Hand-over after my visit to the city's buildings department. It buys through an open tender for libraries, clinics and offices.

They need a commercial floor cleaning robot that works alone at night. It sweeps, vacuums, scrubs, takes its water back up and mops, and keeps wet and dry waste apart. They can't staff the night shift.

- Volume: 1,500 a year. Price and uptime both score, so this is a middle-priced machine.
- Size: at most 760 mm long and 760 mm high, to park under their counters. Doorways are 700 mm clear. It must turn on the spot in a 1 m aisle.
- Mass: 55 kg empty, because two people lift it into a van. Prove the structure with 28 kg of water aboard.
- Work: sweep at least 500 mm wide and scrub at least 350 mm, at 800 m² an hour. Litter is up to 10 mm high. At least 10 L of clean water per fill.
- Supply: 24 V, 3.5 hours per charge.
- Floors: ramps of 1 in 10, door sills of 15 mm, lift gaps of 30 mm, open stairs. It must stand still on a ramp without power, yet one person must be able to push a dead machine away.
- Safety: IEC 63327.
- Station: bought under another lot, so its fittings are fixed. All centres are 274 mm above the floor. Seen from behind the robot, the two charging contacts (17 A) are 15 mm either side of the middle, drain 60 mm left, fill 60 mm right and tank rinse 92 mm right.
- Care: caretakers change and wash everything that touches the floor, without tools. City fitters do the rest with ordinary hand tools.

We build cleaning machines. One small crew assembles by hand, and our deburring drum takes only short pieces.

---

**What the ramp and the aisle ask**

The worst case is a full machine on the 1 in 10 ramp. I reckon with 88 kg, 28 of them water. The slope takes 88 × 9.81 × 0.0995 = 86 N and rolling about 17 N. On two wheels of 165 mm that is 103 × 0.0825 / 2 = 4.2 N m each. I choose gearless 24 V hub motors rated at 5 N m, 13 at peak. On ramps the cleaning heads must be up, because their drag would pass the rating.

Each motor has a spring-applied brake of 8 N m. Without power the pair holds 16 / 0.0825 = 194 N against 86. To push a dead machine, a button at the back frees both brakes from a small battery of its own, but only while it is held. A knob in each hub frees its brake too, but stays where it is turned, so the closed skirt keeps it for fitters.

The aisle decides where the axle goes. With driven wheels near the middle, the farthest point is a side brush tip, 442 mm from the turning centre, so the robot turns in 884 mm. With the axle back where the tail wheel now runs, the same tip is 610 mm away and needs 1.22 m.

A middle axle puts the battery and tanks almost over it, so a full robot on a slope would lean back off its front castor. A sprung tail wheel stops that. Its spring is squeezed by 13 mm at about 62 N/mm. Through a lever of 45 to 187 mm that gives 194 N at the wheel, or 37 N m about the axle. I estimate 27 N m of lean on 8°, steeper than asked; that is still to be tested.

Castor and tail can now bridge a hollow and unload the drive wheels. So each drive wheel hangs on a 12 mm aluminium arm with a spring and can drop 16 mm. On a flat floor its shaft rests against the end of a slot in the 4 mm chassis cheek. The weight goes into steel there and the robot stands level, whichever tank is full.

**Water that changes sides**

Two tanks stacked would add 279 mm and make the robot about 960 high. One behind the other, they would load and unload the castor as water moves across. I set them side by side with the dust bin between. Twelve litres then shift the centre of mass by only some 22 mm to either side, on a track of 392.

Each tank holds about 14 L. They are rotationally moulded in HDPE, with 4 mm walls and upright ribs against water and suction. At 1,500 a year the simple tool suits a large hollow body. A float shuts off the suction when the waste tank holds about 12 L, so the controller stops filling the clean tank there.

The tanks stand on a 3 mm aluminium shelf on eight posts; the water puts 275 / 8 = 34 N on each, on average. The battery lies under it, low and near the axle. The chassis is one laser-cut and folded plate of 4 mm S235; a cast frame would need a large tool for what folding does here.

**Four tools under one skirt**

Two side brushes reach 296 mm from the middle and sweep 592 mm inward. The sweeping roller is 230 long, because its belt drive must fit between the wheel arms, 308 apart. It throws litter up behind itself, over the top and forward into a drawer. The drawer's rubber flap ends 15 mm above the floor, so 10 mm litter passes.

For scrubbing I weigh two discs against a roller. Discs covering 400 mm take 200 mm of the robot's length. The roller in its hood takes about 90 and fits between mop and squeegee.

Each roller has a 65 W motor and a 12 to 48 tooth belt, giving 750 rpm and 0.78 N m. With an estimated 37 N on the floor and friction of 0.4, the bristles ask 37 × 0.4 × 0.035 = 0.52 N m.

The rollers, mop and squeegee each hang on a screw actuator that holds itself without current. One shared linkage would be cheaper, but sweeping alone needs the wet tools up. Each module floats by 25 mm on hardened rods in ball bushings, so the floor and bristle wear set its height, not the actuator.

The squeegee bar is die cast in aluminium, which gives curve, bosses and suction port in one piece. It swings 10° each way and sits in slots open to the rear, so a snagged bar pulls off. The hoods are aluminium extrusions, since they keep one section along their length.

**Seeing, stopping, and keeping dry**

The lidar looks out of a slot between skirt and body, under the lid and tanks. The wall behind it is a V that leaves at least 234° free. Two sensors in the slot's ceiling see the floor 375 mm ahead of the castor wheel. From 1 m/s the brakes alone give 194 / 88 = 2.2 m/s², so 0.23 m, plus 0.06 m for 60 ms of reaction. Down a 1 in 10 ramp that would grow to 0.47 m, so the controller keeps to 0.75 m/s there: (194 − 86) / 88 = 1.23 m/s² gives 0.23 m, and with the reaction 0.27 m.

The stop button and the bumper both open a contactor that feeds every drive. The controller may bridge the bumper for 3 s to back away.

Battery leads are 6 mm² cores. The harness passes through grommets behind the lidar's view, with loops at lid, arms and decks, and the leads through the shelf's front make a drip loop beside the controller. A stretch hose takes dirty water from the squeegee through a rubber-lined opening. Its tightest bend comes with the squeegee fully raised, so I must order one rated for it.

The covers are injection moulded in ABS and PC-ABS. Thermoforming needs cheaper tools but can't give the bosses and window seats.

**Building it and getting back in**

The chassis is fitted out first, then running gear and heads. Neck, electronics, shelf and battery follow, then uprights, front shell, tanks and top deck. Hoses are joined through the open back before the rear shell closes it. The lid comes next. The base cover slides on from the front, and the debris drawer last. The leads to the cover's lamps and bumper have plugs; with those, the drawer and four screws out, the cover slides off again and frees the wheels.

Rollers, side brushes and squeegee come off by thumb screws or knobs. Thumb screws hold the squeegee's blades too, and the scrubbing hood's flap slides out of a groove once the roller's cap is off. The mop plate drops off magnets. Changing the battery means lifting out top deck, tanks and dust bin. That is a workshop job, and as uptime scores, its hours have to be worked out.

**Against the brief**

- Length and height: met, 682 and 685 mm. Doorway: met, 592 mm wide. Turning: met, 884 mm.
- Mass: missed. The pieces add up to about 58.5 kg before harness and hoses. Brakes, bumper bar and ball bushings are much of the excess. At the ramp sum's 60 kg, 5 must go. Chassis plate and uprights in aluminium, with steel kept where the wheels' shafts rest, save just over 5 if they grow no thicker. That leaves no reserve, so brackets must follow; how thin all these may stay has to be worked out.
- 28 kg of water: not shown. 34 N is only the posts' average; the shelf's bending round the battery's opening, over which both tanks reach, has to be worked out and then tested.
- Widths: met, 592 swept and 400 scrubbed. Litter: 10 mm passes under the drawer's flap; pick-up to be tested.
- 800 m² an hour: to be tested. At 1 m/s with 50 mm overlap it is 1,260 before turns.
- Vacuuming, water pick-up and mopping: to be tested. The mop runs ahead of the spray, so I must first settle how its pad gets wet.
- Clean water: met, 14 L, or 12 L as the float limits it.
- 24 V: met. 3.5 hours: missed with everything on. The battery gives 1,008 / 3.5 = 288 W. Sweeping alone needs about 280 (roller 65, side brushes 40, blower at half power 75, wheels and electronics about 100), which leaves no real reserve and is to be tested; all tools together need about 440, or 2.3 hours. That asks for 440 × 3.5 = 1,540 Wh. More of the same cells would add nearly 5 kg and not fit under the shelf, so the present 9 kg must hold denser NMC cells, of at least 1,540 / 9 = 171 Wh/kg; their room, reserve and fire safety are to be checked. I'll ask the buyer whether a recharge in mid-shift will do instead.
- Ramp: torque and holding met on paper; grip at the ramp's foot to be tested.
- Sills: with heads raised, rigid parts clear 21 mm, except the tail arm, which rides up with its wheel. A 15 mm sill loads that wheel to about 250 N, just over what one rated at 25 kg may carry, so I take one rated at 35 kg. It has the same diameter, because the scrubbing roller leaves no room for a larger. Climbing to be tested, and only on the move, not from rest.
- Lift gaps: to be tested. Crossed squarely, the tail wheel sinks 5 mm at most. A castor tyre 25 mm wide could drop in if the robot turned there, so it is 32 mm wide. The tail wheel turns with the robot and is only 28 mm wide, so it could drop in too; across its rollers it must become wider than 30.
- Stairs: to be tested, with the downhill speed limit, and on a damp floor too. If the tyres grip with less than about 140 N on the level or 161 N down the ramp, the speed there must come down.
- Pushing by hand: to be tested. With heads up it takes about 17 N on the level and 103 N up the ramp. If the robot dies with heads down they stay down, and rollers and squeegee add about 95 × 0.4 = 38 N, the mop some more. With heads up and brakes that stay free, it would run off down the ramp with 86 − 17 = 69 N once let go. With the button at the back they close as soon as the hand leaves it. Its battery of 1.5 Ah feeds both brakes, 0.8 A together, for more than an hour in all. It can't be recharged, so fitters renew it once a year; if it is flat, only they can free the brakes, by the knobs. A fitter who turns the knobs on a ramp must chock the wheels first.
- Wet and dry waste: met, with separate blowers and containers.
- Station: met, at the given centres; the 17 A run through 6 mm² leads and a 25 A fuse.
- Care without tools: missed in part. Rollers, side brushes, mop, squeegee, its blades and the scrubbing hood's flap come off by hand, but the sweeping hood's flap is bonded on, and the wheels need tools. A wheel bars the way out sideways for that flap, which must hook on inside, where room has to be found, and follow its roller out; I'll ask the buyer whether fitters may keep the wheels.
- Ordinary hand tools for the rest: met; the arms' pivot pins have hexagon sockets, so that they need no pin spanner.
- One small crew for 1,500 a year: not shown; the assembly hours are still to be added up. Long pieces such as chassis plate and hoods don't suit our deburring drum, so I must order them deburred.
- IEC 63327: to be tested. After a touch at 1 m/s the robot needs 0.29 m to stop, but the bumper is only 7 mm thick. Lidar and cameras must slow it beforehand, to a contact speed that has to be worked out. Price: not costed.

**5 kg too many, and a battery too small**

The lighter chassis, uprights and brackets, the denser battery, the wider tail wheel, the mop's wetting and the sweeping flap's hook are not in the model that follows. They all hold up its release, and so do the buyer's two answers.

design.py (build123d, millimetres) builds the pieces and their assembly, and ends with product, the parts list, where each made piece names the folder of its shop programs. Its other words: bodies: what moves as one, the first standing still; joins: how the copies of a body hold; joints: a tree, each at 0 in the pose drawn; stops: copies that meet at the end of a range; couples: gears, screws, belts and cables; rolls: how it runs on the floor; springs: their two ends; cables: drawn only; order: each copy with the way it comes from, and how far; show: about six seconds of the product at work; along: threaded on before the wire is fixed; carries: the load of its use; yearly: how many are made in a year; spec: the ratings, loads, sizes and flows of such a product; drives: what moves each axis; tools: tool points with their payload. Part 1 of 6:

FILE: design.py
"""It drives toward -y."""
import functools
import math
from bisect import bisect
from contextlib import contextmanager
from itertools import accumulate

from build123d import *


WALL = 3  # of the large covers
DRAFT = 1.5
SHUT_OFF = 3.5  # lean of the edges along which a mould's halves shut on each other
GLUE = 0.1  # bond line under windows and trims
SUNK = {3: (3.4, 6.8), 4: (4.5, 9), 5: (5.5, 11.2), 6: (6.4, 13.5)}  # hole and countersink for ISO 10642
CLINCH = {3: (4.2, 6.3, 1.5), 4: (5.4, 7.9, 2), 5: (6.4, 8.7, 2), 6: (8.7, 11, 4)}  # self-clinching nuts: hole, body, height

# Base cover. A row is an outline of arcs: z, half width, front y, rear y, corner radius.
NOSE_R = 560
SKIRT_Z, SKIRT_TOP, SLOT_Z, NECK_TOP = 38, 132, 166, 213
BASE_ROWS = [(SKIRT_Z, 246.5, -310, 319, 105), (SKIRT_TOP, 244.5, -306, 316, 105), (163, 232, -284, 308, 145), (SLOT_Z + 1, 227, -264, 302, 150)]
BASE_ROOM = [(SKIRT_Z, 243.5, -307, 316, 102), (131, 241.5, -303, 313, 102), (160.3, 229.6, -282.5, 305.5, 140), (SLOT_Z - WALL, 224.5, -262, 299.5, 148)]
VEE_TIP, VEE_ANGLE = -158, 27  # the wall behind the lidar
BASE_SEAM, ARCH_Z = 134, 129  # behind the seam the skirt is open, for scrubbing deck and squeegee
NECK_OPEN = -96  # the floor ends here, inside the neck
WHEEL_HOUSE, SILL, NECK_FILLET = ((169, 222), (-10, 108), 186), 1.5, 1.2  # x, y, top; the floor that is left round it
FRONT_EARS, REAR_EARS = [(s * 208, 114) for s in (-1, 1)], [(s * x, y) for s in (-1, 1) for x, y in ((208, 148), (135, 262))]
FLOOR_SCREWS, FLOOR_HOLE = [(s * 75, -104) for s in (-1, 1)], 5.2  # the holes take up the scatter of the mouldings' shrinkage
NECK_SIDE, TYRE_NOTCH = 225, 50  # the base cover's floor ends here at the sides, so that it slides off forward
SKIRT_SCREW_Y, SKIRT_SCREW_Z, SKIRT_FOOT = (-92, 128), 123, (180, 192)
STRIP_ENDS = ((75, 141, 12), (218, 139, 8.5))  # inner and outer end: x, z, height
GATE_FLAT = 0.5  # off the round end of each window in the base, so that its gate's stub clears the rebate
DEPTH_WINDOW = (94, 23, 146.5)  # width, height, z
DEPTH_LENSES, DEPTH_FIELD = ((-37, 6), (-23, 9), (-9, 2.5), (7, 15), (30, 9)), 26  # x, diameter; width of the field round the largest
BUMPER_Z, BUMPER_H, BUMPER_T, BUMPER_END = 36, 22, 7, -165

# Grey body and lid. A ring is an oval: half width, front, rear, z in front, rise to the rear, two powers of its front half.
SEAM_Y, FLAT_BACK = 35, 80
LEAN = 0.012  # draft of the side walls toward the seam
REAR_LEAN = 0.052  # more under the rising rim, so that the rear shell leaves its mould
BODY_RINGS = [(226, 292, 262, NECK_TOP + 0.5, 0, 2.75, 3.8), (234, 297, 269, 246, 0, 2.6, 4.35), (227, 287, 261, 522, 0.15, 2.5, 2.9), (222, 275, 251, 540, 0.15, 2.55, 2.9)]
LASER_SLOT = (86, 9, 510)  # width, height, z
SCOOP_Z, SCOOP_DEEP = (487, 517), 3
DISC_D, DISC_Z = 40, 449
BEZEL_HOLE = (10, 1)  # diameter, and the length of its straight part
POD_X, POD_Y, POD_Z, POD_HOLE_Y = 241, -22, 480, -26
SHELL_SCREWS = [(s * 52, z) for s in (-1, 1) for z in (395, 475)]  # within a hand's reach of the open lid
REAR_SCREWS = [(s * 55, z) for s in (-1, 1) for z in (335, 545)]
FRONT_WEB, REAR_WEB_T = -222, 3
DOCK_W, DOCK_Z, SWITCH_Z = 224, (254, 298), 480
SWITCH_X, PACK, PACK_AT, PACK_SCREWS = (0, 45), (35, 90, 35), (52.5, 405), (-40, 40)  # main switch and the brakes' release button; the button's battery
SIDE_POST, SIDE_POST_W, SIDE_POST_SCREW = ((229.8, 272), (222.8, 554)), 32, 197  # its outer face from foot to knee
SEAM_SCREWS, SEAM_PITCH = ((285, 3.3), (540, 3.8)), 18  # z, and the head's height over the post
HINGE_NOTCH = (166, 566)  # width, bottom z

LID_SLOPE = 5
LID = Location((0, SEAM_Y, 662), (LID_SLOPE, 0, 0))  # the lid's pieces are drawn from the middle of its top face
SEAT_Z = -25  # the collar's floor, on which panel and handle lie
PANEL_WALL = 2.5
PANEL = (176, 215, 225, 2.4, 3.6, 2.3, 8.5)  # half width, front, rear, powers in front, powers behind
HANDLE_RIM = (217.5, 260, 2.55, 3.55)  # half width, front, powers
HANDLE_GAP, HANDLE_PIVOT_Y, HANDLE_PIVOT_Z, HANDLE_SEAM, HANDLE_LEAN = 7, 152, -13.7, -3, 0.012
HANDLE_TAIL = HANDLE_PIVOT_Z - SEAT_Z
HANDLE_SWING, LUG_X, LUG_T, LUG_R, HANDLE_BEAM = 180, 178.5, 4, 9, (30, 132, 187)  # the brackets' front end, the end of their flange, their rear end
HANDLE_SCREWS = [(165, y) for y in (45, 118)]
DISPLAY, DISPLAY_Y = (183, 106), -35
STOP_AT, MODE_AT, RING_AT, FLAP_AT = (-64, 67), (64, 67), (0, 128), (0, 177)
STOP_DISC, MODE_DISC, FLAP = 48, 42, (58, 25)
RING_D, RING_H, RING_CAP, RING_LIP, RING_BRIM, RING_PLINTH = 70, 8, 47, 5.5, (3.4, 4.9), 2
STOP_PAD, PANEL_RIB_Y, BUFFER_AT, BUFFER_H = 1, 28, (-68, 77), 45  # the buffer stands on the top deck
PANEL_SCREWS = [(s * x, y) for s in (-1, 1) for x, y in ((70, -165), (150, -20), (120, 175))]
DISPLAY_SCREWS = [(s * 99, DISPLAY_Y + t * 35) for s in (-1, 1) for t in (-1, 1)]
RING_SCREWS = [(s * x, RING_AT[1] + y) for x, y in ((40, 0), (18, 32)) for s in (-1, 1)]
LATCH_W, LATCH_Z, PADDLE_Z, POCKET_BACK = 140, (-90, -60), -74, -264
HINGE_X, HINGE_PITCH, HINGE_R, BACK_DRAFT, LID_OPEN = 40, 36, 8, 2, 85
RIM_BACK = (LID.inverse() * Pos(0, SEAM_Y + BODY_RINGS[3][2], BODY_RINGS[3][3] + BODY_RINGS[3][4] * (BODY_RINGS[3][1] + BODY_RINGS[3][2]))).position
COLLAR_BACK = RIM_BACK.Y - (SEAT_Z - RIM_BACK.Z) * math.tan(math.radians(BACK_DRAFT))
BACK_WALL = Pos(RIM_BACK) * Rot(BACK_DRAFT, 0, 0) * Pos(0, 0, -3)  # the collar's flat back, level with the hinge pin
HINGE_AT = (LID * BACK_WALL * Pos(0, HINGE_R, 0)).position
REAR_WEB = HINGE_AT.Y - HINGE_R
HINGE_HOLES = [s * HINGE_X + t * HINGE_PITCH / 2 for s in (-1, 1) for t in (-1, 1)]
HINGE_SCREWS = [(x, 217) for x in (-45, 0, 45)]
LATCH_PIVOT, LATCH_TURN, LATCH_BACK, LEVER_WEB, LEVER_X, LATCH_HEELS = (-242, -36), 3.5, -232, -256, 32, (12, 6)
STRIKE_SLOT, BARB_BITE, PADDLE_GAP = (-215.5, -203.5), 3.4, 2.1  # the paddle rises into the gap over it
LATCH_SCREWS, PADDLE_SCREWS, PADDLE_SCREW_Z, LATCH_SPRING_Z = [(s * 20, -204) for s in (-1, 1)], (-16, 16), -67, -69
LATCH_NOSE, LATCH_WING = 4, 8  # heights; in line with its spring, the lever rests by two noses on the bracket's wings
REED, REED_HOLES, LID_REED_Y, BOX_REED_AT = (23, 14, 6), (-7, 7), -171, (-203.5, -146)  # they sense the lid and the debris box
LID_MAGNET_X = 9  # the lid's magnets stand over one end of the reed, where their field runs along it

# Frame. All that follows lies under the covers
PLATE_Z, PLATE_T = 159, 4
PLATE_TOP = PLATE_Z + PLATE_T
CEILING_TOP, SHELF_Z, SHELF_TOP, DECK_Z, STRIKE_Z, UPPER_WEB, DOCK_Y = NECK_TOP + 2, 305, 308, 590, 530, -184, 292
SHELF_FRONT = -247  # the shelf roofs the whole controller
STACKED_POSTS = [(s * x, y) for s in (-1, 1) for x, y in ((48, -112), (148, -56))]
LONG_POSTS = [(s * x, y) for s in (-1, 1) for x, y in ((160, 100), (158, 228))]
FOOT_SCREWS = [(s * 45, y) for y in (-205, 268) for s in (-1, 1)]
DECK_SCREWS, DECK_REAR_SCREWS = [(s * 30, -170) for s in (-1, 1)], [(s * 40, 577) for s in (-1, 1)]
LIDAR_W, LIDAR_Y = 55, -195
LIDAR_SCREWS = [(s * 20, LIDAR_Y + t * 20) for s in (-1, 1) for t in (-1, 1)]
DEPTH_SCREWS, LASER_SCREWS, CAMERA_SCREWS = [(s * 22, -251) for s in (-1, 1)], (-30, 30), (-11, 11)

# Running gear
AXLE_Y, WHEEL_D, WHEEL_X, WHEEL_W = 48, 165, 174, 44
AXLE_Z = WHEEL_D / 2
ARM_PIVOT, ARM_X, ARM_T, ARM_DROOP, CHEEK_X, CHEEK_Y, CHEEK_Z = (-47, 100), 154, 12, 10, 171.5, (-66, 82), 46  # the wheel drops by 16
SPRING_AT, SPRING_SEAT, SPRING_GUIDE, HUB_STUD, BRAKE_T = LONG_POSTS[2], 70, 60, 19, 14
RELEASE_D, RELEASE_H, RELEASE_TURN = 36, 19, 90  # the knob that frees a hub's brake; the closed skirt keeps it for fitters
BUSH = (20, 23, 7, 30, 1.5)  # bore, outside, length, flange and its thickness
BUSH_SEAT, SEAT_DEEP, END_FLOAT = 32, 0.3, 0.3  # both flanges sit on spot faces, so the plate's thickness doesn't count
TAIL_PIVOT, TAIL_X, TAIL_SWING, TAIL_STOP, TAIL_SPRING_Y, TAIL_SEAT = (50, 131), -48, 7, 45, 95, 99
TAIL_WHEEL_Y, TAIL_WHEEL_D, TAIL_WHEEL_W = 237, 50, 28  # its axle stands above a sill of 20
TAIL_WEB = TAIL_X - BUSH[4]
TAIL_SCREWS = [(x, y) for x in (-68, -85) for y in (29, 71)]
CASTOR_Y, CASTOR_H, CASTOR_D, CASTOR_TRAIL = -234, 100, 75, 30
CASTOR_HOLES = [(s * 25.75, t * 30.75) for s in (-1, 1) for t in (-1, 1)]
CASTOR_SCREWS = [(s * 74, CASTOR_Y + t * 14) for s in (-1, 1) for t in (-1, 1)]

# Side brushes
BRUSH_AT, BRUSH_R, TUFTS, TUFT_D, TUFT_ROOT, TUFT_SLOPE = (184, -226), 112, 12, 2, (22, 31), 24
BRUSH_MOTOR_Z = 55  # hub and screw clear a step of 20
BRUSH_MOTOR_HOLES = [(s * 9.9, t * 9.9) for s in (-1, 1) for t in (-1, 1)]
BRUSH_SCREWS = [(-74, t * 11) for t in (-1, 1)]  # from the brush's axis

# Bumper bar and cliff sensors
BUMPER_BAR_Z, BUMPER_BAR_T, BUMPER_BAR_END, STAY_X, STAY_Y = BRUSH_MOTOR_Z, 4, BUMPER_END - 3, 54, -284
BUMPER_BAR_SCREWS = [(-26, t * 13) for t in (-1, 1)]  # from the brush's axis
STAY_SCREWS = [(CASTOR_Y - 28, 116), (CASTOR_Y - 16, 138)]
CLIFF_SENSORS = {"corner": (228, -188, BUMPER_BAR_Z, 90), "tail": (150, 246, PLATE_Z, 0)}  # x, y, z of its foot, turn
CLIFF_HOLES, CLIFF_H = [(-13, 0), (13, 0)], 20
NOSE_AT, NOSE_TILT = (82, -214), 58

# Lifts: y, x of the guide rods, height of the module's top, height of the actuator's lower face
MODULE_TOP, MOP_TOP, FLOAT, FLOAT_SPRING, RAM_WASHER, BRIDGE_SCREW = 81, 23, 25, 36, 1.6, 27
ACTUATOR, MOP_ACTUATOR = (64, 76, (-15, 30)), (55, 66, (-5, 30))  # case, ram, stroke; a head works at the stroke's low end, and floats from there
BRIDGE_H = FLOAT_SPRING + RAM_WASHER + 2
LIFTS = {"sweep": (-40, 41, MODULE_TOP, PLATE_TOP), "mop": (85, 135, MOP_TOP, PLATE_Z - MOP_ACTUATOR[0]), "scrub": (177, 62, MODULE_TOP, PLATE_TOP), "squeegee": (261, 105, MODULE_TOP, PLATE_TOP)}
MOTOR_HOLES = [(s * 15.5, t * 15.5) for s in (-1, 1) for t in (-1, 1)]
GUIDE_ROD, MOP_ROD, SLEEVE_SCREW = 128, 176, 14.5
SLEEVE = (19, 55, 6)  # ball bushing LMHC10UU: diameter, length, flange

# Roller decks, from the roller's axis
ROLLER_D, ROLLER_LENGTH, CORE = 70, {"sweep": 230, "scrub": 400}, (38, 32)
ROLLER_Z = ROLLER_D / 2
HOOD_LENGTH = {name: length + 12 for name, length in ROLLER_LENGTH.items()}
WRAP = 41
HOOD_BACK = [(-36, 50), (-27, 50), (-23, 46), (28, 46), (44.5, 29.5)]
HOOD_WRAP = [*[(round(WRAP * math.cos(a), 2), round(WRAP * math.sin(a), 2)) for a in map(math.radians, range(0, 71, 10))], (7, WRAP)]
HOODS = {"sweep": [(-WRAP, WRAP), (-WRAP, 45), *HOOD_BACK, (44.5, -21), (35.8, -14), (36.2, -10), *HOOD_WRAP],  # the litter rises behind the roller and leaves by the open front
         # the scrubbing roller turns the other way: the water meets the closed front and runs back under the bristles
         "scrub": [(-43.6, -23.5), (-43.6, -8.5), (-41.5, -6.4), (-41.5, 44.5), *HOOD_BACK, (41.5, 23), (34, 23), *HOOD_WRAP[4:], (-33, WRAP), (-39, 34), (-39, -6), (-36, -9), (-36, -12), (-32, -17), (-32, -23.5),
                   (-39.9, -23.5), (-39.9, -14), (-37.9, -14), (-37.9, -10), (-42.1, -10), (-42.1, -23.5)]}  # the last six are the splash flap's groove
HOOD_PORTS = {name: [(-31.5, 45.5), (33, 34), low] for name, low in (("sweep", (40, -12.5)), ("scrub", (-36.3, -19)))}  # the cap has a thumb screw in the first, and pins in the others
HOUSING_HOLES = [(17.5 * math.cos(a), 17.5 * math.sin(a)) for a in map(math.radians, (90, 210, 330))]
BELT_PITCH, BELT_TEETH, BIG_TEETH, SMALL_TEETH, BELT_CENTRES, BELT_W = 3, 77, 48, 12, 68.3, 9  # HTD 3M
BELT_TAKE_UP = (-1, 2)  # the motor slides in slots, to tension the belt
GUARD_SCREWS = [(s * 26, BELT_CENTRES) for s in (-1, 1)]
SPRAY_AT, SPRAY_HOLES, SPRAY_PITCH, SPRAY_STUB, JET_D = (-33, 23), 8, 50, 19, 0.8
FLAP_H, LITTER_GAP = 27, 15  # litter up to 10 high passes under the debris box's flap
MOP, MOP_PLATE_T, MOP_PAD_T, MOP_MAGNET_X = (290, 80, 15), 2, 6, 90
MOP_TONGUE, MOP_LUG, MOP_LUG_ANGLE = (240, 37, 47), 10, 70  # the tongue's end and two edges, from the mop's middle

# Squeegee
BLADE_SPAN, BLADE_H, BLADE_T, BAND_T, BAND_Z, BAND_SCREW_Z = 592, 54, 3, 1.5, (29, 49), 39
BAR_REAR, BAR_FRONT = (314, 1070), (279, 2300)  # y in the middle, radius
BAR_END, BAR_Z, BAR_WALL, FRONT_BLADE_END, BAND_END, BAND_SCREWS = 264, 18, 4, 248, 245, (-200, -75, 75, 200)
GUIDE_ROLLER_D, GUIDE_ROLLER_AT, GUIDE_ROLLER_Z = 64, (257, 273), 80
SWING_Y, SWING, SWING_Z, PORT_AT, KNOB_AT, SWING_END = 279, 10, 73.4, (48, 296), (136, 292), 150
PORT_TOP, BAR_PAD, BLADE_LAY = 65.5, (0, 298), 3  # the blades lie over by so much before the support wheels touch
SUPPORT_D, SUPPORT_X, SUPPORT_Y, SUPPORT_SCREWS = 32, 160, 328, [(170, 286.5), (186, 284.5)]
CENTRING_X, CENTRING_Y, CENTRING_Z = 82, (243, 329), 92

# Debris, dust and water
BOX_X, BOX_Y, BOX_Z, GUIDE_X = (-190, 245), (-161, -85), (25, 105), (-216, 241)
BOX_MOUTH, BOX_SEAL, BOX_DRAFT, DOOR_Y = (52, ROLLER_Z + WRAP), (11, 8), 1, (-164, -75)  # the seal's width and thickness; the door lets the sweeping roller out too
BOX_MIDDLE = sum(BOX_Y) / 2
GUIDE_POSTS = [(s * 110, BOX_MIDDLE + t * 22) for s in (-1, 1) for t in (-1, 1)]
DUCT_AT, DUCT_TOP, PIPE_D = (0, BOX_MIDDLE), 540, 32
BIN_W, BIN_Y, BIN_TOP, BIN_WALL, BIN_SCREWS = 104, (-158, 242), 586, 3.5, [(0, -70), (-36, 162), (36, 162)]
BAG_COLLAR_Z, BIN_LID_T, RELIEF_AT, RELIEF_D = DUCT_TOP - 20, 2.6, (0, 150), 20  # the relief valve from the middle of the bin's lid
TANK_X, TANK_Y, TANK_R, TANK_WALL, NECK_AT, NECK_D, NECK_H, MOUTH_D = (55, 209), (-180, 235), (130, 100), 4, (130, 152), 112, 20, 96
TANK_TOP, TANK_RIB, TANK_RIBS, TANK_PADS = DECK_Z - 3.5, (32, 12), (-66, 30, 126), [(85, -150), (95, 70)]
INLET_AT, WET_FAN_AT, DRY_FAN_AT, PROBE_AT = (115, 170), (125, -122), (0, 206), (130, 66)
WASH_AT, RINSE_AT, RINSE_X, RINSE_HOLE = (130, -12), (84, -92), -92, (62, 250)  # the waste tank's second mouth, its rinse nozzle, and the tube's ways through shelf and deck
TRAY, TRAY_H, TRAY_WALL, OVERFLOW_AT, OVERFLOW_D, OVERFLOW_Z = ((-58, 86), (-205, 243)), 16, 2.5, (-178, 222), 16, (140, DECK_Z)
DRAIN_AT, FILL_AT, OUTLET_AT = (92, 206), (-100, 170), (-160, 145)
INLET_PIPE, AIR_PIPE = (293, 570), (290, 574)
FLOAT_CAGE, FLOAT_Z, FLOAT_RISE = 52, (524.5, 566), 15  # from the float's rest to its seat
DRAIN_D, DRAIN_PIPE, DRAIN_HOSE, DRAIN_HOLDER = 25, (232, 313), (326, 575), (305, 520)  # the pipe's ends; y and z of the hose's top and of its holder
WATER_TUBE, FEED_TUBE, PUSH_IN = 12, 6, 12  # to the dock, to the spray, depth of a push-in socket
FAN_EARS = [(60 * math.cos(a), 60 * math.sin(a)) for a in map(math.radians, (30, 150, 270))]
FAN_OUTLET, FAN_OUTLET_Z, EXHAUST_D, EXHAUST_Z = 62, -22, 25, (146, 265)
EXHAUST_AT = (WET_FAN_AT[0], WET_FAN_AT[1] + FAN_OUTLET + 12)  # damp air goes under the chassis, away from the boards, and leaves a silencer sideways
COUPLING_X, CONTACT_X, CONTACT_SCREW, DOCK_AXIS = 60, 15, 36, 274
BLOCK_T, CONTACT_SHANK, LUG_TURN, LUG_REACH = 6, (10, 8, 15.3), 45, 26.5  # the shank: diameter, across its flats, length
HOSE_HOLE, HOSE_OPENING, HOSE_SLANT = (65, 243), (94, 44), -62  # the suction hose's way through the chassis
CUFF_BEND, CUFF_ANGLE, CUFF_TURN, CUFF_SOCKET = 22, 35, -85, 18
DOCK_CAMERA_Z, BRANCH_KNEE = 520, (COUPLING_X, 255)
PUMP_AT, VALVE_AT = (-160, 190), (-78, 222)

# Electrics
BATTERY, BATTERY_Y, STOP_SCREW = (244, 165, 135), 66, 16
POWER_BOARD, POWER_AT, MAIN_FUSE_AT = (66, 104), (160, 164), (3, -26)
POWER_COVER, POWER_COVER_SCREWS, POWER_COVER_EAR = ((123.5, 196.5), (110, 219.5), 218), [(117.5, 196), (202.5, 168)], 14  # x, y, top
CONTROLLER, CONTROLLER_AT = (116, 76), (0, -198)
RING_BOARD = (92, 96)
COMPUTER_AT, SPEAKER_AT, DRIVER_AT, CONTACTOR_AT = (-118, -130), (138, -178), (-170, 22), (170, 22)
SIDE_HOLE, FRONT_HOLE, SCRUB_HOLE, WATER_HOLE, SHELF_HOLE, RISER, LID_HOLE, RIBBON_HOLE = (135, 20), (92, -74), (115, 227), (VALVE_AT[0], 270), (86, -198), (25, 266), (70, 196), (-176, 46)
HARNESS_HOLES = [(s * x, y) for s in (-1, 1) for x, y in (SIDE_HOLE, FRONT_HOLE)] + [SCRUB_HOLE, WATER_HOLE, (0, LIDAR_Y)]
RISERS = [(s * RISER[0], RISER[1]) for s in (-1, 1)]
FOOT = 3.5  # of bought units


X, Y, Z = Vector(1, 0, 0), Vector(0, 1, 0), Vector(0, 0, 1)
ON_FLOOR = (Align.CENTER, Align.CENTER, Align.MIN)
CUT = Mode.SUBTRACT
SIDES = (-1, 1)


def front_view(y):
    """A sketch plane at y with x to the right and z up; it extrudes toward -y."""
    return Plane.XZ.offset(-y)


def side_view(x):
    """A sketch plane at x with y to the right and z up; it extrudes toward +x."""
    return Plane.YZ.offset(x)


def rod(d, at, way, length, draft=0):
    """A cylinder from a point along a way; with draft it narrows."""
    plane = Plane(origin=at, z_dir=way)
    if draft:
        return Solid.make_cone(d / 2, d / 2 - length * math.tan(math.radians(draft)), length, plane)
    return Solid.make_cylinder(d / 2, length, plane)


def block(x0, x1, y0, y1, z0, z1):
    return Solid.make_box(x1 - x0, y1 - y0, z1 - z0, Plane((x0, y0, z0)))


def holes(d, places, way, length, draft=0):
    add([rod(d, at, way, length, draft) for at in places], mode=CUT)


def sunk_holes(d, head, places, way, length):
    """Countersunk holes; way points into the work."""
    bore = turned((0, 0), (head / 2, 0), (d / 2, (head - d) / 2), (d / 2, length), (0, length))
    add([Plane(at, z_dir=way) * bore for at in places], mode=CUT)


def outline(*corners):
    """A face through corners (u, v) or (u, v, radius)."""
    face = Face(Wire.make_polygon([c[:2] for c in corners]))
    for c in corners:
        if len(c) > 2:
            face = face.fillet_2d(c[2], [face.vertices().sort_by_distance((*c[:2], 0))[0]])
    return face if face.normal_at().Z > 0 else -face


def mirrored(*half):
    """The corners of an outline whose right half is given."""
    return [*half, *[(-c[0], *c[1:]) for c in half[::-1]]]


def turned(*profile):
    """A body of revolution about z through corners (radius, z) or (radius, z, rounding)."""
    return Solid.revolve(Plane.XZ * outline(*profile), 360, Axis.Z)


def rounded_box(w, h, r, at=(0, 0)):
    u, v = at
    return outline(*[(u + a * w / 2, v + b * h / 2, r) for a, b in ((-1, -1), (1, -1), (1, 1), (-1, 1))])


def stadium(w, h, at=(0, 0)):
    u, v, r, s = *at, h / 2, (w - h) / 2
    return Face(Wire([Edge.make_line((u - s, v - r), (u + s, v - r)), Edge.make_three_point_arc((u + s, v - r), (u + s + r, v), (u + s, v + r)),
                      Edge.make_line((u + s, v + r), (u - s, v + r)), Edge.make_three_point_arc((u - s, v + r), (u - s - r, v), (u - s, v - r))]))


def prism(plane, face, length):
    return Solid.extrude(plane * face, plane.z_dir * length)


def tapered(plane, first, last, length):
    """A drafted body from one outline to another."""
    return Solid.make_loft([plane * first.outer_wire(), plane.offset(length) * last.outer_wire()], ruled=True)


def tub(w, h, r, z0, z1, at=(0, 0), draft=DRAFT):
    """A rounded box, w x h at z0, that narrows toward z1."""
    less = abs(z1 - z0) * math.tan(math.radians(draft))
    return tapered(Plane.XY.offset(z0), rounded_box(w, h, r, at), rounded_box(w - 2 * less, h - 2 * less, max(r - less, 0.5), at), z1 - z0)


def round_end(body, r, end):
    """The body with the edges of its lowest (0) or highest (-1) face rounded."""
    return body.fillet(r, body.faces().sort_by(Axis.Z)[end].edges())


def roots(body, z):
    """The edges along which walls stand on the body's level face at z."""
    return [edge for face in body.faces().filter_by(Plane.XY) if abs(face.center().Z - z) < 0.01 for wire in face.inner_wires() for edge in wire.edges()]


def is_corner(body, edge):
    """Whether two faces meet at an angle along the edge."""
    one, other = [face.normal_at(edge @ 0.5) for face in body.faces() if any(map(edge.is_same, face.edges()))]
    return one.get_angle(other) > 30


def shut_off(height, lean=SHUT_OFF):
    """How far an edge of this height leans for a shut-off."""
    return height * math.tan(math.radians(lean))


def folded(t, *line, r=None):
    """The section of sheet t thick that lies left of a line of points, with bends of inside radius r."""
    points = [Vector(*p) for p in line]
    ways = [(b - a).normalized() for a, b in zip(points, points[1:])]
    left = [Vector(-w.Y, w.X) for w in ways]
    one, other = [line[0]], [tuple(points[0] + left[0] * t)[:2]]
    for p, a, b in zip(points[1:], left, left[1:]):
        inside = a.cross(b).Z < 0
        one.append((p.X, p.Y, (r or t) + t * (not inside)))
        other.append((*tuple(p + (a + b) * (t / (1 + a.dot(b))))[:2], (r or t) + t * inside))
    return outline(*one, line[-1], tuple(points[-1] + left[-1] * t)[:2], *other[::-1])


def arc_outline(z, half, front, rear, corner, inset=0):
    """The base's plan: a wide arc at each end, four corner arcs and straight sides."""
    half, corner, nose, edges = half - inset, corner - inset, NOSE_R - inset, []
    turn = math.asin((half - corner) / (nose - corner))
    for way, tip in ((-1, front + inset), (1, rear - inset)):
        centre_y = tip - way * (nose - (nose - corner) * math.cos(turn))
        at = lambda s, a: (s * (half - corner + corner * math.sin(a)), centre_y + way * corner * math.cos(a), z)
        middle = (turn + math.pi / 2) / 2
        edges.append([Edge.make_three_point_arc(at(way, math.pi / 2), at(way, middle), at(way, turn)), Edge.make_three_point_arc(at(way, turn), (0, tip, z), at(-way, turn)),
                      Edge.make_three_point_arc(at(-way, turn), at(-way, middle), at(-way, math.pi / 2))])
    first, second = edges
    return Wire([*first, Edge.make_line(first[2] @ 1, second[0] @ 0), *second, Edge.make_line(second[2] @ 1, first[0] @ 0)])


def quarter(a, b, p, q, flat=0, lean=0, count=12):
    """Evenly spaced points of a quarter oval from (a, 0) to (flat, b), and their step."""
    fine = []
    for k in range(301):
        u, v = math.cos(k * math.pi / 600) ** (2 / p) * (k < 300), math.sin(k * math.pi / 600) ** (2 / q)
        fine.append(Vector(flat + (a - flat - lean * b * v) * u, b * v))
    run = [0, *accumulate((n - m).length for m, n in zip(fine, fine[1:]))]
    spots = [(bisect(run, s := run[-1] * k / count) - 1, s) for k in range(1, count)]
    return [fine[0], *(fine[i] + (fine[i + 1] - fine[i]) * ((s - run[i]) / (run[i + 1] - run[i])) for i, s in spots), fine[-1]], run[-1] / count


def half_oval(a, b, p, q, way, place, flat=0, lean=0):
    """The edges of a front (way -1) or rear (way 1) half oval, counter-clockwise; place turns a plan point into a point in space."""
    points, step = quarter(a, b, p, q, flat, lean)
    at = lambda s, v: place(s * v.X, way * v.Y)
    spline = lambda through, *ends: Edge.make_spline(through, [(place(u, v) - place(0, 0)) * step for u, v in ends], parameters=list(range(len(through))), scale=False)
    first, last = [at(way, v) for v in points], [at(-way, v) for v in points[::-1]]
    if not flat:
        return [spline(first + last[1:], (-way * lean, way), (-way * lean, -way))]
    return [spline(first, (-way * lean, way), (-way, 0)), Edge.make_line(first[-1], last[0]), spline(last, (-way, 0), (-way * lean, -way))]


def body_ring(ring, inset=0, way=0, lift=0):
    """A ring of the grey body; with a way, only its front or rear half."""
    half, front, rear, z, rise, p, q = ring
    place = lambda u, v: Vector(u, SEAM_Y + v, z + lift + rise * (v + front))
    halves = {-1: half_oval(half - inset, front - inset, p, q, -1, place, lean=LEAN), 1: half_oval(half - inset, rear - inset, 2, 5 if rise else 4, 1, place, FLAT_BACK, REAR_LEAN if rise else LEAN)}
    if not way:
        return Wire(halves[-1] + halves[1])
    return Wire([*halves[way], Edge.make_line(place(-way * (half - inset), 0), place(way * (half - inset), 0))])


def seat_ring(inset=0, z=SEAT_Z):
    """The collar's top edge, which is the handle's outer edge too."""
    half, front, p, q = HANDLE_RIM
    place = lambda u, v: Vector(u, v, z)
    return Wire(half_oval(half - inset, front - inset, p, q, -1, place) + half_oval(half - inset, COLLAR_BACK - inset, 2, 4, 1, place, FLAT_BACK, HANDLE_LEAN))


def panel_ring(z, grow=0, back=0):
    half, front, rear, p, q, rear_p, rear_q = PANEL
    place = lambda u, v: Vector(u, v, z)
    return Wire(half_oval(half + grow, front + grow, p, q, -1, place) + half_oval(half + grow, rear + grow + back, rear_p, rear_q, 1, place))


def ruled(*wires):
    return Solid.make_loft(list(wires), ruled=True)


# ---------------------------------------------------------------- base

@functools.cache
def base_body(inset=0):
    return ruled(*[arc_outline(z - inset * (z > SKIRT_TOP), *row, inset) for z, *row in BASE_ROWS])


@functools.cache
def neck_body(inset, draft, z0, z1):
    """The waist between base and body: the body's lowest ring behind a V that leaves the lidar its view."""
    flare = lambda z: inset - (NECK_TOP - z) * math.tan(math.radians(draft))
    oval = ruled(*[body_ring(BODY_RINGS[0], flare(z) + 1.8, lift=z - BODY_RINGS[0][3]) for z in (z0, z1)])
    tip = lambda z: VEE_TIP + flare(z) / math.cos(math.radians(VEE_ANGLE))
    vee = lambda z: outline((0, tip(z), 40), *[(s * 300, tip(z) + 300 * math.tan(math.radians(VEE_ANGLE)) + up) for s, up in ((1, 0), (1, 400), (-1, 400), (-1, 0))])
    return oval & tapered(Plane.XY.offset(z0), vee(z0), vee(z1), z1 - z0)


def strip_shape(s, grow=0):
    (x0, z0, h0), (x1, z1, h1) = STRIP_ENDS
    r0, r1 = h0 / 2 + grow, h1 / 2 + grow
    edges = [Edge.make_three_point_arc((s * x0, z0 + r0), (s * (x0 - r0), z0), (s * x0, z0 - r0)), Edge.make_line((s * x0, z0 - r0), (s * x1, z1 - r1)),
             Edge.make_three_point_arc((s * x1, z1 - r1), (s * (x1 + r1), z1), (s * x1, z1 + r1)), Edge.make_three_point_arc((s * x1, z1 + r1), (s * (x0 + x1) / 2, z0 + r0 - 0.6), (s * x0, z0 + r0))]
    return prism(front_view(-190), Face(Wire(edges)), 140)


def depth_window_shape(grow=0):
    w, h, z = DEPTH_WINDOW
    return prism(front_view(-200), stadium(w + 2 * grow, h + 2 * grow, (0, z)), 130)


def chamfer_layer(shape, y0, y1):
    """What of a shape lies between two copies of the base's chamfer, y0 and y1 behind it."""
    face = ruled(*[arc_outline(*row) for row in BASE_ROWS[1:3]])
    return (shape & face.moved(Pos(0, y0, 0))) - face.moved(Pos(0, y1, 0))


def wheel_house(s, inset=0):
    """It keeps what the tyre throws away from the electrics"""
    (x0, x1), (y0, y1), top = WHEEL_HOUSE
    x1 += 10 * (not inset)  # its outside runs into the neck
    house = tub(x1 - x0 - 2 * inset, y1 - y0 - 2 * inset, 6 - inset, SLOT_Z - (5 if inset else 1), top - inset, (s * (x0 + x1) / 2, (y0 + y1) / 2), 1)
    return round_end(house, NECK_FILLET + 2.5 - inset, -1)


@functools.cache
def base_skin():
    """Skirt, chamfer and the floor of the lidar slot."""
    room = ruled(*[arc_outline(*row) for row in BASE_ROOM])
    creases = [edge for edge in room.edges() if edge.bounding_box().size.Z < 0.01 and BASE_ROOM[0][0] + 1 < edge.center().Z < BASE_ROOM[3][0] - 1]
    with BuildPart() as skin:
        add(base_body())
        add(room.fillet(WALL / 2, creases), mode=CUT)
        add(ruled(*[arc_outline(z, *BASE_ROWS[3][1:], inset) for z, inset in ((SLOT_Z, 1.5), (SLOT_Z + 2, 0.5))]), mode=CUT)
    return skin.part


def neck_wall():
    """With the wheel houses; its inside corners are rounded."""
    outside = neck_body(0, 0.7, SLOT_Z - 1, NECK_TOP) + neck_body(-NECK_FILLET - 0.2, 0.7, SLOT_Z - WALL + 0.3, SLOT_Z)
    room = neck_body(2.3, -0.7, SLOT_Z, NECK_TOP + 1) - [wheel_house(s) for s in SIDES]
    nooks = [edge for edge in room.edges() if edge.center().Z < NECK_TOP and is_corner(room, edge)]
    return outside.fillet(NECK_FILLET, roots(outside, SLOT_Z)) - room.fillet(NECK_FILLET, nooks)


@functools.cache
def base_shell():
    """The base's skin and the neck, before the seam parts them."""
    (x0, _), (_, y1), _ = WHEEL_HOUSE
    with BuildPart() as shell:
        add([base_skin(), neck_wall()])
        ears = [prism(Plane.XY.offset(SLOT_Z - 9), rounded_box(60, 22, 9, (x + math.copysign(20, x), y)), 9) for x, y in FRONT_EARS + REAR_EARS]
        sills = [block(*sorted((s * (x0 - SILL), s * 300)), NECK_OPEN - 1, y1 + SILL, 0, 300) for s in SIDES]
        add((neck_body(4.5, 0, SLOT_Z - 4, SLOT_Z) & block(-300, 300, NECK_OPEN, 400, 0, 300)) - ears - sills, mode=CUT)
        holes(FLOOR_HOLE, [(x, y, SLOT_Z - 4) for x, y in FRONT_EARS + REAR_EARS + FLOOR_SCREWS], Z, 5)
    return shell.part


def box_door():
    (front, rear), low, top = DOOR_Y, 30, BOX_Z[1] + 5
    return prism(side_view(200), outline((front - shut_off(top - low), low), (rear + shut_off(top - low), low), (rear, top, 3), (front, top, 3)), 100)


def skirt_end():
    """All behind the skirt's two rear edges"""
    low = SKIRT_Z - 8
    return prism(side_view(-300), outline((BASE_SEAM - shut_off(SKIRT_TOP - low), low), (400, low), (400, SKIRT_TOP), (BASE_SEAM, SKIRT_TOP)), 600)


def base_windows(grow):
    return [strip_shape(-1, grow), strip_shape(1, grow), depth_window_shape(grow)]


def base_rebates():
    return [chamfer_layer(window, -2, 2 + GLUE) for window in base_windows(0.3)]


def neck_plan(gap):
    """What the neck keeps of the slot's floor: all behind its V, and a tongue to the lidar."""
    slope = math.tan(math.radians(VEE_ANGLE))
    tip, x, half = VEE_TIP - 3 - gap, NECK_SIDE + gap, LIDAR_W / 2 + gap
    return prism(Plane.XY.offset(SLOT_Z - 10), outline(*mirrored((half, LIDAR_Y + LIDAR_W / 2 + 1 - 40 * gap), (half, tip + half * slope), (x, tip + x * slope), (x, 400))), 70)


def skirt_screws():
    """The heads of the screws that hold the base cover; z points out."""
    (low, wide, *_), (high, narrow, *_) = BASE_ROWS[:2]
    x = wide + (narrow - wide) * (SKIRT_SCREW_Z - low) / (high - low)
    return [facing((s * x, y, SKIRT_SCREW_Z), X * s) for s in SIDES for y in SKIRT_SCREW_Y]


def base_cover_moulding():
    """A U that is open to the rear. With the debris box and four screws out it slides off forward, and frees wheels, bumper and depth camera."""
    with BuildPart() as cover:
        add(base_skin() & block(-300, 300, -400, BASE_SEAM, 0, 300))
        add([neck_plan(0.5), skirt_end()], mode=CUT)
        add(block(-300, 300, -400, 400, SKIRT_TOP - 1, SKIRT_TOP + 2) - ruled(*[arc_outline(SKIRT_TOP + up, *BASE_ROWS[1][1:], inset) for up, inset in ((-2, 0.7), (3, 0.8))]), mode=CUT)  # seam round the skirt's top
        add(prism(Plane.XY.offset(SLOT_Z - 4), rounded_box(LIDAR_W + 1, LIDAR_W + 1, 9.5, (0, LIDAR_Y)), 5), mode=CUT)
        add(base_rebates(), mode=CUT)
        add(base_windows(-1.8), mode=CUT)
        add(box_door(), mode=CUT)
    return cover.part


def make_base_cover():
    with BuildPart() as cover:
        add(base_cover_moulding())
        holes(4, [(250, *RIBBON_HOLE)], -X, 10)
        for place in skirt_screws():
            sunk_holes(SUNK[3][0], SUNK[3][1] + 1, [(place * Pos(0, 0, 0.5)).position], along(place, -Z), 5)
    return cover.part


def tyre_notch(s):
    """A wheel comes out under it"""
    return tub(20, TYRE_NOTCH, 2, PLATE_TOP - 1, SLOT_Z + 0.6, (s * NECK_SIDE, AXLE_Y), SHUT_OFF)


def neck_moulding():
    """The wall behind the lidar's slot, with the wheel houses. It stays on the chassis."""
    with BuildPart() as neck:
        add(base_shell() & neck_plan(0) & block(-300, 300, -400, BASE_SEAM, PLATE_TOP, 300))
        add([wheel_house(s, 2.5) for s in SIDES], mode=CUT)
        add([tyre_notch(s) for s in SIDES], mode=CUT)
        holes(14, [(x, y, SLOT_Z - 4) for x, y in STACKED_POSTS[::2]], Z, 5)
    return neck.part


def make_neck():
    with BuildPart() as neck:
        add(neck_moulding())
        holes(PIPE_D + 2, [(*DUCT_AT, SLOT_Z - 4)], Z, 5)
    return neck.part


def make_skirt_bracket():
    """Drawn on the right side, about its own middle plane."""
    inside, z, w = BASE_ROOM[1][1], SKIRT_SCREW_Z, 14
    with BuildPart() as bracket:
        add(prism(front_view(w / 2), folded(3, (inside, z - w / 2), (inside, SKIRT_TOP - 1), (inside - 16, PLATE_Z), (SKIRT_FOOT[0] - w / 2, PLATE_Z)), w))
        fillet(bracket.faces().sort_by(Axis.Z)[0].edges().filter_by(Axis.X), w / 2 - 0.5)
        holes(3, [(inside, 0, z)], -X, 3)
        holes(4.5, [(x, 0, PLATE_Z) for x in SKIRT_FOOT], -Z, 3)
    return bracket.part


def hose_notch():
    """The suction hose's elbow rises into it with the squeegee."""
    x = PORT_AT[0]
    return prism(front_view(330), outline((x - 30, ARCH_Z - 1), (x + 26, ARCH_Z - 1), (x + 22, ARCH_Z + 19, 8), (x - 26, ARCH_Z + 19, 8)), 40)


def make_tail_cover():
    with BuildPart() as cover:
        add(base_shell() & block(-300, 300, BASE_SEAM + 0.5, 400, ARCH_Z, 300))
        add(hose_notch(), mode=CUT)
    return cover.part


def light_strip(s):
    x, _, h = STRIP_ENDS[0]
    flat = x - h / 2 + GATE_FLAT
    with BuildPart() as strip:
        add(chamfer_layer(strip_shape(s), -0.3, 2))
        add(block(-flat, flat, -400, 0, 0, 300), mode=CUT)
    return strip.part


def make_light_strip_left():
    return light_strip(-1)


def make_light_strip_right():
    return light_strip(1)


def lamp_tape(s):
    with BuildPart() as tape:
        add(chamfer_layer(strip_shape(s, -2.2), 2 + GLUE, 3.6))
    return tape.part


def make_depth_window():
    w, _, z = DEPTH_WINDOW
    with BuildPart() as window:
        add(chamfer_layer(depth_window_shape() & block(GATE_FLAT - w / 2, w / 2 - GATE_FLAT, -400, 0, 0, 300), 0, 2))
        add(chamfer_layer(depth_window_shape(-2.5), -1, 0.25), mode=CUT)  # it leaves a rim
        for x, d in DEPTH_LENSES:  # polished fields before the optics
            field = prism(front_view(-200), stadium(DEPTH_FIELD, d, (x, z)), 130) if d > 10 else rod(d, (x, -200, z), -Y, 130)
            add(chamfer_layer(field, -1, 0.6), mode=CUT)
    return window.part


def bumper_body(rows):
    lean = lambda z: [a + (b - a) * (z - SKIRT_Z) / (SKIRT_TOP - SKIRT_Z) for a, b in zip(BASE_ROWS[0][1:], BASE_ROWS[1][1:])]
    return ruled(*[arc_outline(BUMPER_Z + up, *lean(BUMPER_Z + up), -out) for up, out in rows])


def make_bumper():
    t, h = BUMPER_T, BUMPER_H
    with BuildPart() as bumper:
        add(bumper_body([(0, 3), (2, t - 1.3), (6, t), (h - 8, t), (h - 4, t - 1.3), (h - 2, 3), (h + 1, 1.5), (h + 2, 3), (h + 6, 2.5), (h + 7, 1.2)]))
        add(bumper_body([(0, GLUE), (6, GLUE), (6.5, 2.2), (h - 8.5, 2.2), (h - 8, GLUE), (h + 7, GLUE)]), mode=CUT)  # with a groove for the ribbon switch
        add(block(-300, 300, BUMPER_END, 400, 0, 100), mode=CUT)
    return bumper.part


def make_ribbon_switch():
    with BuildPart() as ribbon:
        add(bumper_body([(7, 2.1), (BUMPER_H - 9, 2.1)]))
        add(bumper_body([(7, GLUE), (BUMPER_H - 9, GLUE)]), mode=CUT)
        add(block(-300, 300, BUMPER_END - 5, 400, 0, 100), mode=CUT)
    return ribbon.part


# ---------------------------------------------------------------- grey body

@functools.cache
def body_half(way, inset=0):
    return ruled(*[body_ring(ring, inset * k, way) for ring, k in zip(BODY_RINGS, (1.03, 1.03, 1.1, 1.25))])


def body_front(z):
    """The y of the body's nose at a height between its two creases."""
    low, high = BODY_RINGS[1:3]
    return SEAM_Y - low[1] + (low[1] - high[1]) * (z - low[3]) / (high[3] - low[3])


def scoop_shape(back=0):
    """The hollow under the upper slot, deepest at its top."""
    low, high = SCOOP_Z[0] - back, SCOOP_Z[1] + back
    top_y, w = body_front(high) + SCOOP_DEEP + back + 1.5, LASER_SLOT[0] / 2 + back
    edge = lambda g: outline(*mirrored((w + 7 + g, low - g, 5), (w + 2 + g, high + g, 7)))
    wedge = prism(side_view(-80), outline((top_y, high + 9), (top_y, high - 12), (body_front(low) + back, low), (body_front(low) - 20, low - 9), (body_front(low) - 20, high + 9)), 160)
    return tapered(front_view(top_y + 1), edge(-1), edge(6), 14) & wedge


def laser_slot_shape(grow, y0, y1):
    w, h, z = LASER_SLOT
    return prism(front_view(y1), stadium(w + 2 * grow, h + 2 * grow, (0, z)), y1 - y0)


SCOOP_Y = body_front(SCOOP_Z[1]) + SCOOP_DEEP + 1.5
DISC_Y = body_front(DISC_Z) + 1.8


POST_UP = (Vector(SIDE_POST[1][0], 0, SIDE_POST[1][1]) - Vector(SIDE_POST[0][0], 0, SIDE_POST[0][1])).normalized()
POST_OUT = Y.cross(POST_UP)


def on_post(z, out=0, y=0):
    """A point off the outer face of the right side post, which is drawn about the seam."""
    x0, z0 = SIDE_POST[0]
    return Vector(x0, y, z0) + POST_UP * ((z - z0) / POST_UP.Z) + POST_OUT * out


def post_place(s):
    return Location((0, SEAM_Y, 0), (0, 0, 90 - 90 * s))


def seam_screws(way, proud=0):
    """The heads of the screws that hold the front (-1) or rear (1) shell to the side posts; z points out."""
    return [post_place(s) * Plane(on_post(z, head + proud, s * way * SEAM_PITCH / 2), z_dir=POST_OUT).location for s in SIDES for z, head in SEAM_SCREWS]


def seam_holes(way):
    d, head = SUNK[3]
    add([place * turned((0, 0), (head / 2 + 1, 0), (d / 2, (d - head) / 2 - 1), (d / 2, -7), (0, -7)) for place in seam_screws(way, 1)], mode=CUT)

def front_shell_moulding():
    with BuildPart() as shell:
        add(body_half(-1))
        room = body_half(-1, WALL) - scoop_shape(WALL) - rod(DISC_D + 8, (0, DISC_Y - 6, DISC_Z), Y, 8.5, 10)
        add(room - [rod(8.4, (x, body_front(z) + 2.5, z), Y, FRONT_WEB - body_front(z) - 2.5, 0.5) for x, z in SHELL_SCREWS], mode=CUT)
        add(scoop_shape(), mode=CUT)
        add([laser_slot_shape(0.2, SCOOP_Y - 9, SCOOP_Y + 1.5), laser_slot_shape(-1.3, SCOOP_Y, SCOOP_Y + 9)], mode=CUT)
        holes(DISC_D + 0.4, [(0, DISC_Y, DISC_Z)], -Y, 6)
        for x, z in SHELL_SCREWS:  # pilots of the thread-forming screws
            holes(3.4, [(x, FRONT_WEB, z)], -Y, FRONT_WEB - body_front(z) - 4.6, 0.5)
    return shell.part


def make_front_shell():
    with BuildPart() as shell:
        add(front_shell_moulding())
        holes(9, [(-260, POD_HOLE_Y, POD_Z)], X, 520)
        holes(16, [(0, DISC_Y - 1, DISC_Z)], Y, 8)
        seam_holes(-1)
    return shell.part


def hinge_notch():
    w, z = HINGE_NOTCH
    edge = lambda more: rounded_box(w + 2 * more, 100 + 2 * more, 6 + more, (0, z + 50))
    return tapered(front_view(320), edge(shut_off(40)), edge(-shut_off(20)), 60)


def rear_shell_moulding():
    with BuildPart() as shell:
        add([body_half(1), rod(9, (DRAIN_AT[0], *DRAIN_HOLDER), -Y, 9, -3)])  # with a boss for the drain hose's holder
        add(body_half(1, WALL) - [rod(15, (x, REAR_WEB, z), Y, 30, -3) for x, z in REAR_SCREWS], mode=CUT)
        holes(10, [(x, REAR_WEB + 2.5, z) for x, z in REAR_SCREWS], Y, 30, -3)  # screw wells
        holes(4.5, [(x, REAR_WEB, z) for x, z in REAR_SCREWS], Y, 3)
        add(prism(front_view(320), rounded_box(DOCK_W, DOCK_Z[1] - DOCK_Z[0], 6, (0, sum(DOCK_Z) / 2)), 50), mode=CUT)
        add(hinge_notch(), mode=CUT)
        holes(2.8, [(DRAIN_AT[0], *DRAIN_HOLDER)], -Y, 14)
        add([prism(front_view(320), stadium(100, 4, (0, 365 + 11 * k)), 50) for k in range(8)], mode=CUT)  # exhaust of the dust blower
    return shell.part


def make_rear_shell():
    with BuildPart() as shell:
        add(rear_shell_moulding())
        holes(28, [(x, REAR_WEB, SWITCH_Z) for x in SWITCH_X], Y, 30)
        holes(20, [(0, REAR_WEB, DOCK_CAMERA_Z)], Y, 30)
        seam_holes(1)
    return shell.part


def make_laser_window():
    with BuildPart() as window:
        add(laser_slot_shape(0, SCOOP_Y, SCOOP_Y + 1.5))
    return window.part


def make_camera_bezel():
    d, straight = BEZEL_HOLE
    with BuildPart() as bezel:
        add(turned((d / 2, 0), (DISC_D / 2, 0), (DISC_D / 2 - 0.2, 2.2, 0.8), (9, 3), (d / 2 + 0.5, 2.6), (d / 2, straight)))
    return bezel.part


def pod_shape(inset=0):
    """A wedge on the body's right side; its window faces forward and outward."""
    foot = rounded_box(56 - 2 * inset, 38 - 2 * inset, 5, (POD_Y + 1, POD_Z))
    crown = rounded_box(18 - 2 * inset, 32 - 2 * inset, 4, (POD_Y + 9, POD_Z))
    skirt = [rounded_box(w - 2 * inset, w - 2 * inset, 8 - inset, (POD_Y + 7, POD_Z)) for w in (53, 51)]  # it blunts the wedge's tip
    return tapered(side_view(222), foot, crown, POD_X - inset - 222) & tapered(side_view(221), *skirt, 21)


def pod_window(inset=0):
    return tapered(side_view(230.6 + inset), *[rounded_box(17 + more - 2 * inset, 28 + more - 2 * inset, 0.6, (POD_Y - 7.5, POD_Z)) for more in (0, 2 * shut_off(12))], 12)


def pod_throat():
    """It leaves the sensor a ledge to sit on."""
    return prism(side_view(225), rounded_box(9, 26, 1, (POD_Y - 8, POD_Z)), 5.6)


def side_pod(s):
    with BuildPart() as pod:
        add(pod_shape())
        add([pod_shape(2.8).moved(Pos(-0.01, 0, 0)), pod_window(), pod_throat()], mode=CUT)
        add(body_half(-1).moved(Pos(GLUE, 0, 0)), mode=CUT)
        if s < 0:
            mirror(about=Plane.YZ, mode=Mode.REPLACE)
    return pod.part


def make_side_pod_left():
    return side_pod(-1)


def make_side_pod_right():
    return side_pod(1)


def make_side_sensor():
    """Its lens fills the pod's window and its neck passes through the shell."""
    with BuildPart() as sensor:
        add(pod_shape(0.05) & pod_window(0.2))
        add(rod(8.8, (231, POD_HOLE_Y, POD_Z), -X, 15))
    return sensor.part


# ---------------------------------------------------------------- lid

@functools.cache
def collar_body(inset=0, top=SEAT_Z):
    rim = LID.inverse() * body_ring(BODY_RINGS[3], inset)
    return ruled(rim, seat_ring(inset, top))


def collar_rings():
    """Of the collar's hollow."""
    return LID.inverse() * body_ring(BODY_RINGS[3], WALL), seat_ring(WALL - 0.1, SEAT_Z - WALL)


def latch_opening(grow=0, z0=LATCH_Z[0]):
    w, z1 = LATCH_W / 2 + grow, LATCH_Z[1] + grow
    return prism(front_view(-255), outline(*mirrored((w, z0, 4 if z0 == LATCH_Z[0] else 1), (w - 1, z1, 11))), 50)


def collar_moulding():
    with BuildPart() as collar:
        add(collar_body())
        add(round_end(ruled(*collar_rings()), WALL / 2, -1), mode=CUT)
        add(latch_opening(), mode=CUT)
        add(prism(side_view(-120), outline((-270, SEAT_Z - 5), (-253, SEAT_Z + 0.5), (-270, SEAT_Z + 0.5)), 240) & rod(900, (0, -700, -40), Z, 30), mode=CUT)  # finger scoop under the handle
        holes(4, [(x, y, SEAT_Z - 4) for x, y in PANEL_SCREWS], Z, 5)
        holes(4.5, [(x, y, SEAT_Z - 4) for x, y in LATCH_SCREWS + HINGE_SCREWS + mirrored(*HANDLE_SCREWS)], Z, 5)
        add([tub(LUG_T + 6, 2 * LUG_R + 1.2, 0.5, SEAT_Z - 4, SEAT_Z + 1, (s * (LUG_X + LUG_T / 2 + 2.3), HANDLE_PIVOT_Y)) for s in SIDES], mode=CUT)  # for the handle's lugs, and a way for their clips
        holes(34, [(*at, SEAT_Z - 4) for at in (STOP_AT, MODE_AT)], Z, 5)
        holes(14, [(s * LID_HOLE[0], LID_HOLE[1], SEAT_Z - 4) for s in SIDES], Z, 5)  # for the lid's harness and the stop loop
    return collar.part


def make_collar():
    with BuildPart() as collar:
        add(collar_moulding())
        add([BACK_WALL * rod(6.5, (x, 1, HINGE_PITCH / 2), -Y, 6) for x in HINGE_HOLES], mode=CUT)
        holes(10, [(0, 0, SEAT_Z - 4)], Z, 5)  # breather
    return collar.part


@functools.cache
def panel_body(inset=0):
    edge = [(-4, 0), (-2, -0.55), (-0.55, -2), (0, -4)]  # its rounded edge: z, growth
    shrink = 1 - inset / 4
    crown = Solid.make_loft([panel_ring(-4 + (z + 4) * shrink, -4 + (g + 4) * shrink) for z, g in edge])
    return ruled(panel_ring(SEAT_Z, 0.8 - inset, 9), panel_ring(-4, -inset)) + crown


def panel_recesses(grow=0):
    """Seats of the display glass, the stop button's disc, the mode button and the port flap."""
    w, h = DISPLAY
    return [prism(Plane.XY.offset(-1.2 - grow), rounded_box(w + 2 + 2 * grow, h + 1 + 2 * grow, 4, (0, DISPLAY_Y + 0.4)), 3), rod(STOP_DISC + 1 + 2 * grow, (*STOP_AT, -1 - grow), Z, 3),
            rod(MODE_DISC + 2 * grow, (*MODE_AT, -0.6 - grow), Z, 3), prism(Plane.XY.offset(-1.2 - grow), rounded_box(FLAP[0] + 1.4 + 2 * grow, FLAP[1] + 1.4 + 2 * grow, 9.7, FLAP_AT), 3)]


def lid_panel_moulding():
    with BuildPart() as panel:
        add(panel_body())
        add(panel_body(PANEL_WALL), mode=CUT)
        for places, low, d, pilot in ((PANEL_SCREWS, SEAT_Z, 7.6, 2.8), (DISPLAY_SCREWS, -8, 6.4, 2.3), (RING_SCREWS, -10, 6.4, 2.3)):  # screw bosses
            add([rod(d, (x, y, -2), -Z, -2 - low, 1) for x, y in places])
            holes(pilot, [(x, y, low) for x, y in places], Z, -2 - low, 0.5)
        add([rod(STOP_DISC + 6, (*STOP_AT, -2), -Z, PANEL_WALL + STOP_PAD - 2, 5), Pos(STOP_AT) * turned((22, -2), (24, -2), (23.7, SEAT_Z), (22.3, SEAT_Z))])  # the stop button's seat stands on the collar's floor
        add(tub(2 * PANEL[0] + 10, 1.9, 0.6, -2, SEAT_Z, (0, PANEL_RIB_Y), 0.6) & panel_body(1.2))
        add([tub(12, 8, 1, SEAT_Z - 1, -11, at, 2) for at in ((STOP_AT[0] - 1, STOP_AT[1] + 22.5), (-22, PANEL_RIB_Y))], mode=CUT)  # ways for two cables
        add(rod(RING_D - 1.4, (*RING_AT, -1), Z, RING_PLINTH + 1, 3))
        add(panel_recesses(), mode=CUT)
        add(prism(Plane.XY.offset(-4), rounded_box(DISPLAY[0] - 12, DISPLAY[1] - 12, 2, (0, DISPLAY_Y)), 5), mode=CUT)
        add(prism(Plane.XY.offset(-4), rounded_box(30, 12, 3, FLAP_AT), 5), mode=CUT)  # service port
        for d, at in ((19.2, MODE_AT), (RING_D - 8, RING_AT)):
            holes(d, [(*at, -4)], Z, 5 + RING_PLINTH)
    return panel.part


def make_lid_panel():
    with BuildPart() as panel:
        add(lid_panel_moulding())
        holes(16.2, [(*STOP_AT, -4)], Z, 5)
    return panel.part


def handle_path(across, z, end):
    """A U-shaped line of the handle, at a fraction of the way from its inner edge to its outer one."""
    half, front, _, p, q = PANEL[:5]
    inner = quarter(half + HANDLE_GAP, front + 3, p, q, count=10)[0][::-1] + [Vector(half + HANDLE_GAP, -end * k / 5) for k in range(1, 6)]
    outer = quarter(HANDLE_RIM[0], HANDLE_RIM[1], *HANDLE_RIM[2:], count=10)[0][::-1]
    outer += [Vector(FLAT_BACK + (HANDLE_RIM[0] - FLAT_BACK - HANDLE_LEAN * y) * math.sqrt(1 - (y / COLLAR_BACK) ** 4), -y) for y in (end * k / 5 for k in range(1, 6))]
    right = [a + (b - a).normalized() * across[1] + (b - a) * across[0] for a, b in zip(inner, outer)]
    return [Vector(s * v.X, -v.Y, z) for s, run in ((-1, right[:0:-1]), (1, right)) for v in run]


@functools.cache
def handle_body(inset=0, end=HANDLE_PIVOT_Y + HANDLE_TAIL):
    """Lofted along the U: an upright inner wall and a crown that rolls down to the outer edge."""
    t, low = inset, SEAT_Z - (inset > 0)
    section = [((0, t), low), ((0, t + 0.6), -6 - t / 2), ((0, t + 1.6), -3.6 - 0.8 * t), ((0, t + 4.2), -2.7 - t), ((0.45, 0), -5 - 1.05 * t), ((0.75, -0.5 * t), -10 - 0.95 * t), ((0.94, -0.9 * t), -17.5 - 0.5 * t), ((1, -1.03 * t), low)]
    stations = zip(*[handle_path(across, z, end) for across, z in section])
    wires = [Wire([Edge.make_line(*p[:2]), Edge.make_three_point_arc(*p[1:4]), Edge.make_spline(list(p[3:]), parameters=[0, 1.2, 2.2, 3, 3.6]), Edge.make_line(p[-1], p[0])]) for p in stations]
    return Solid.make_loft(wires)
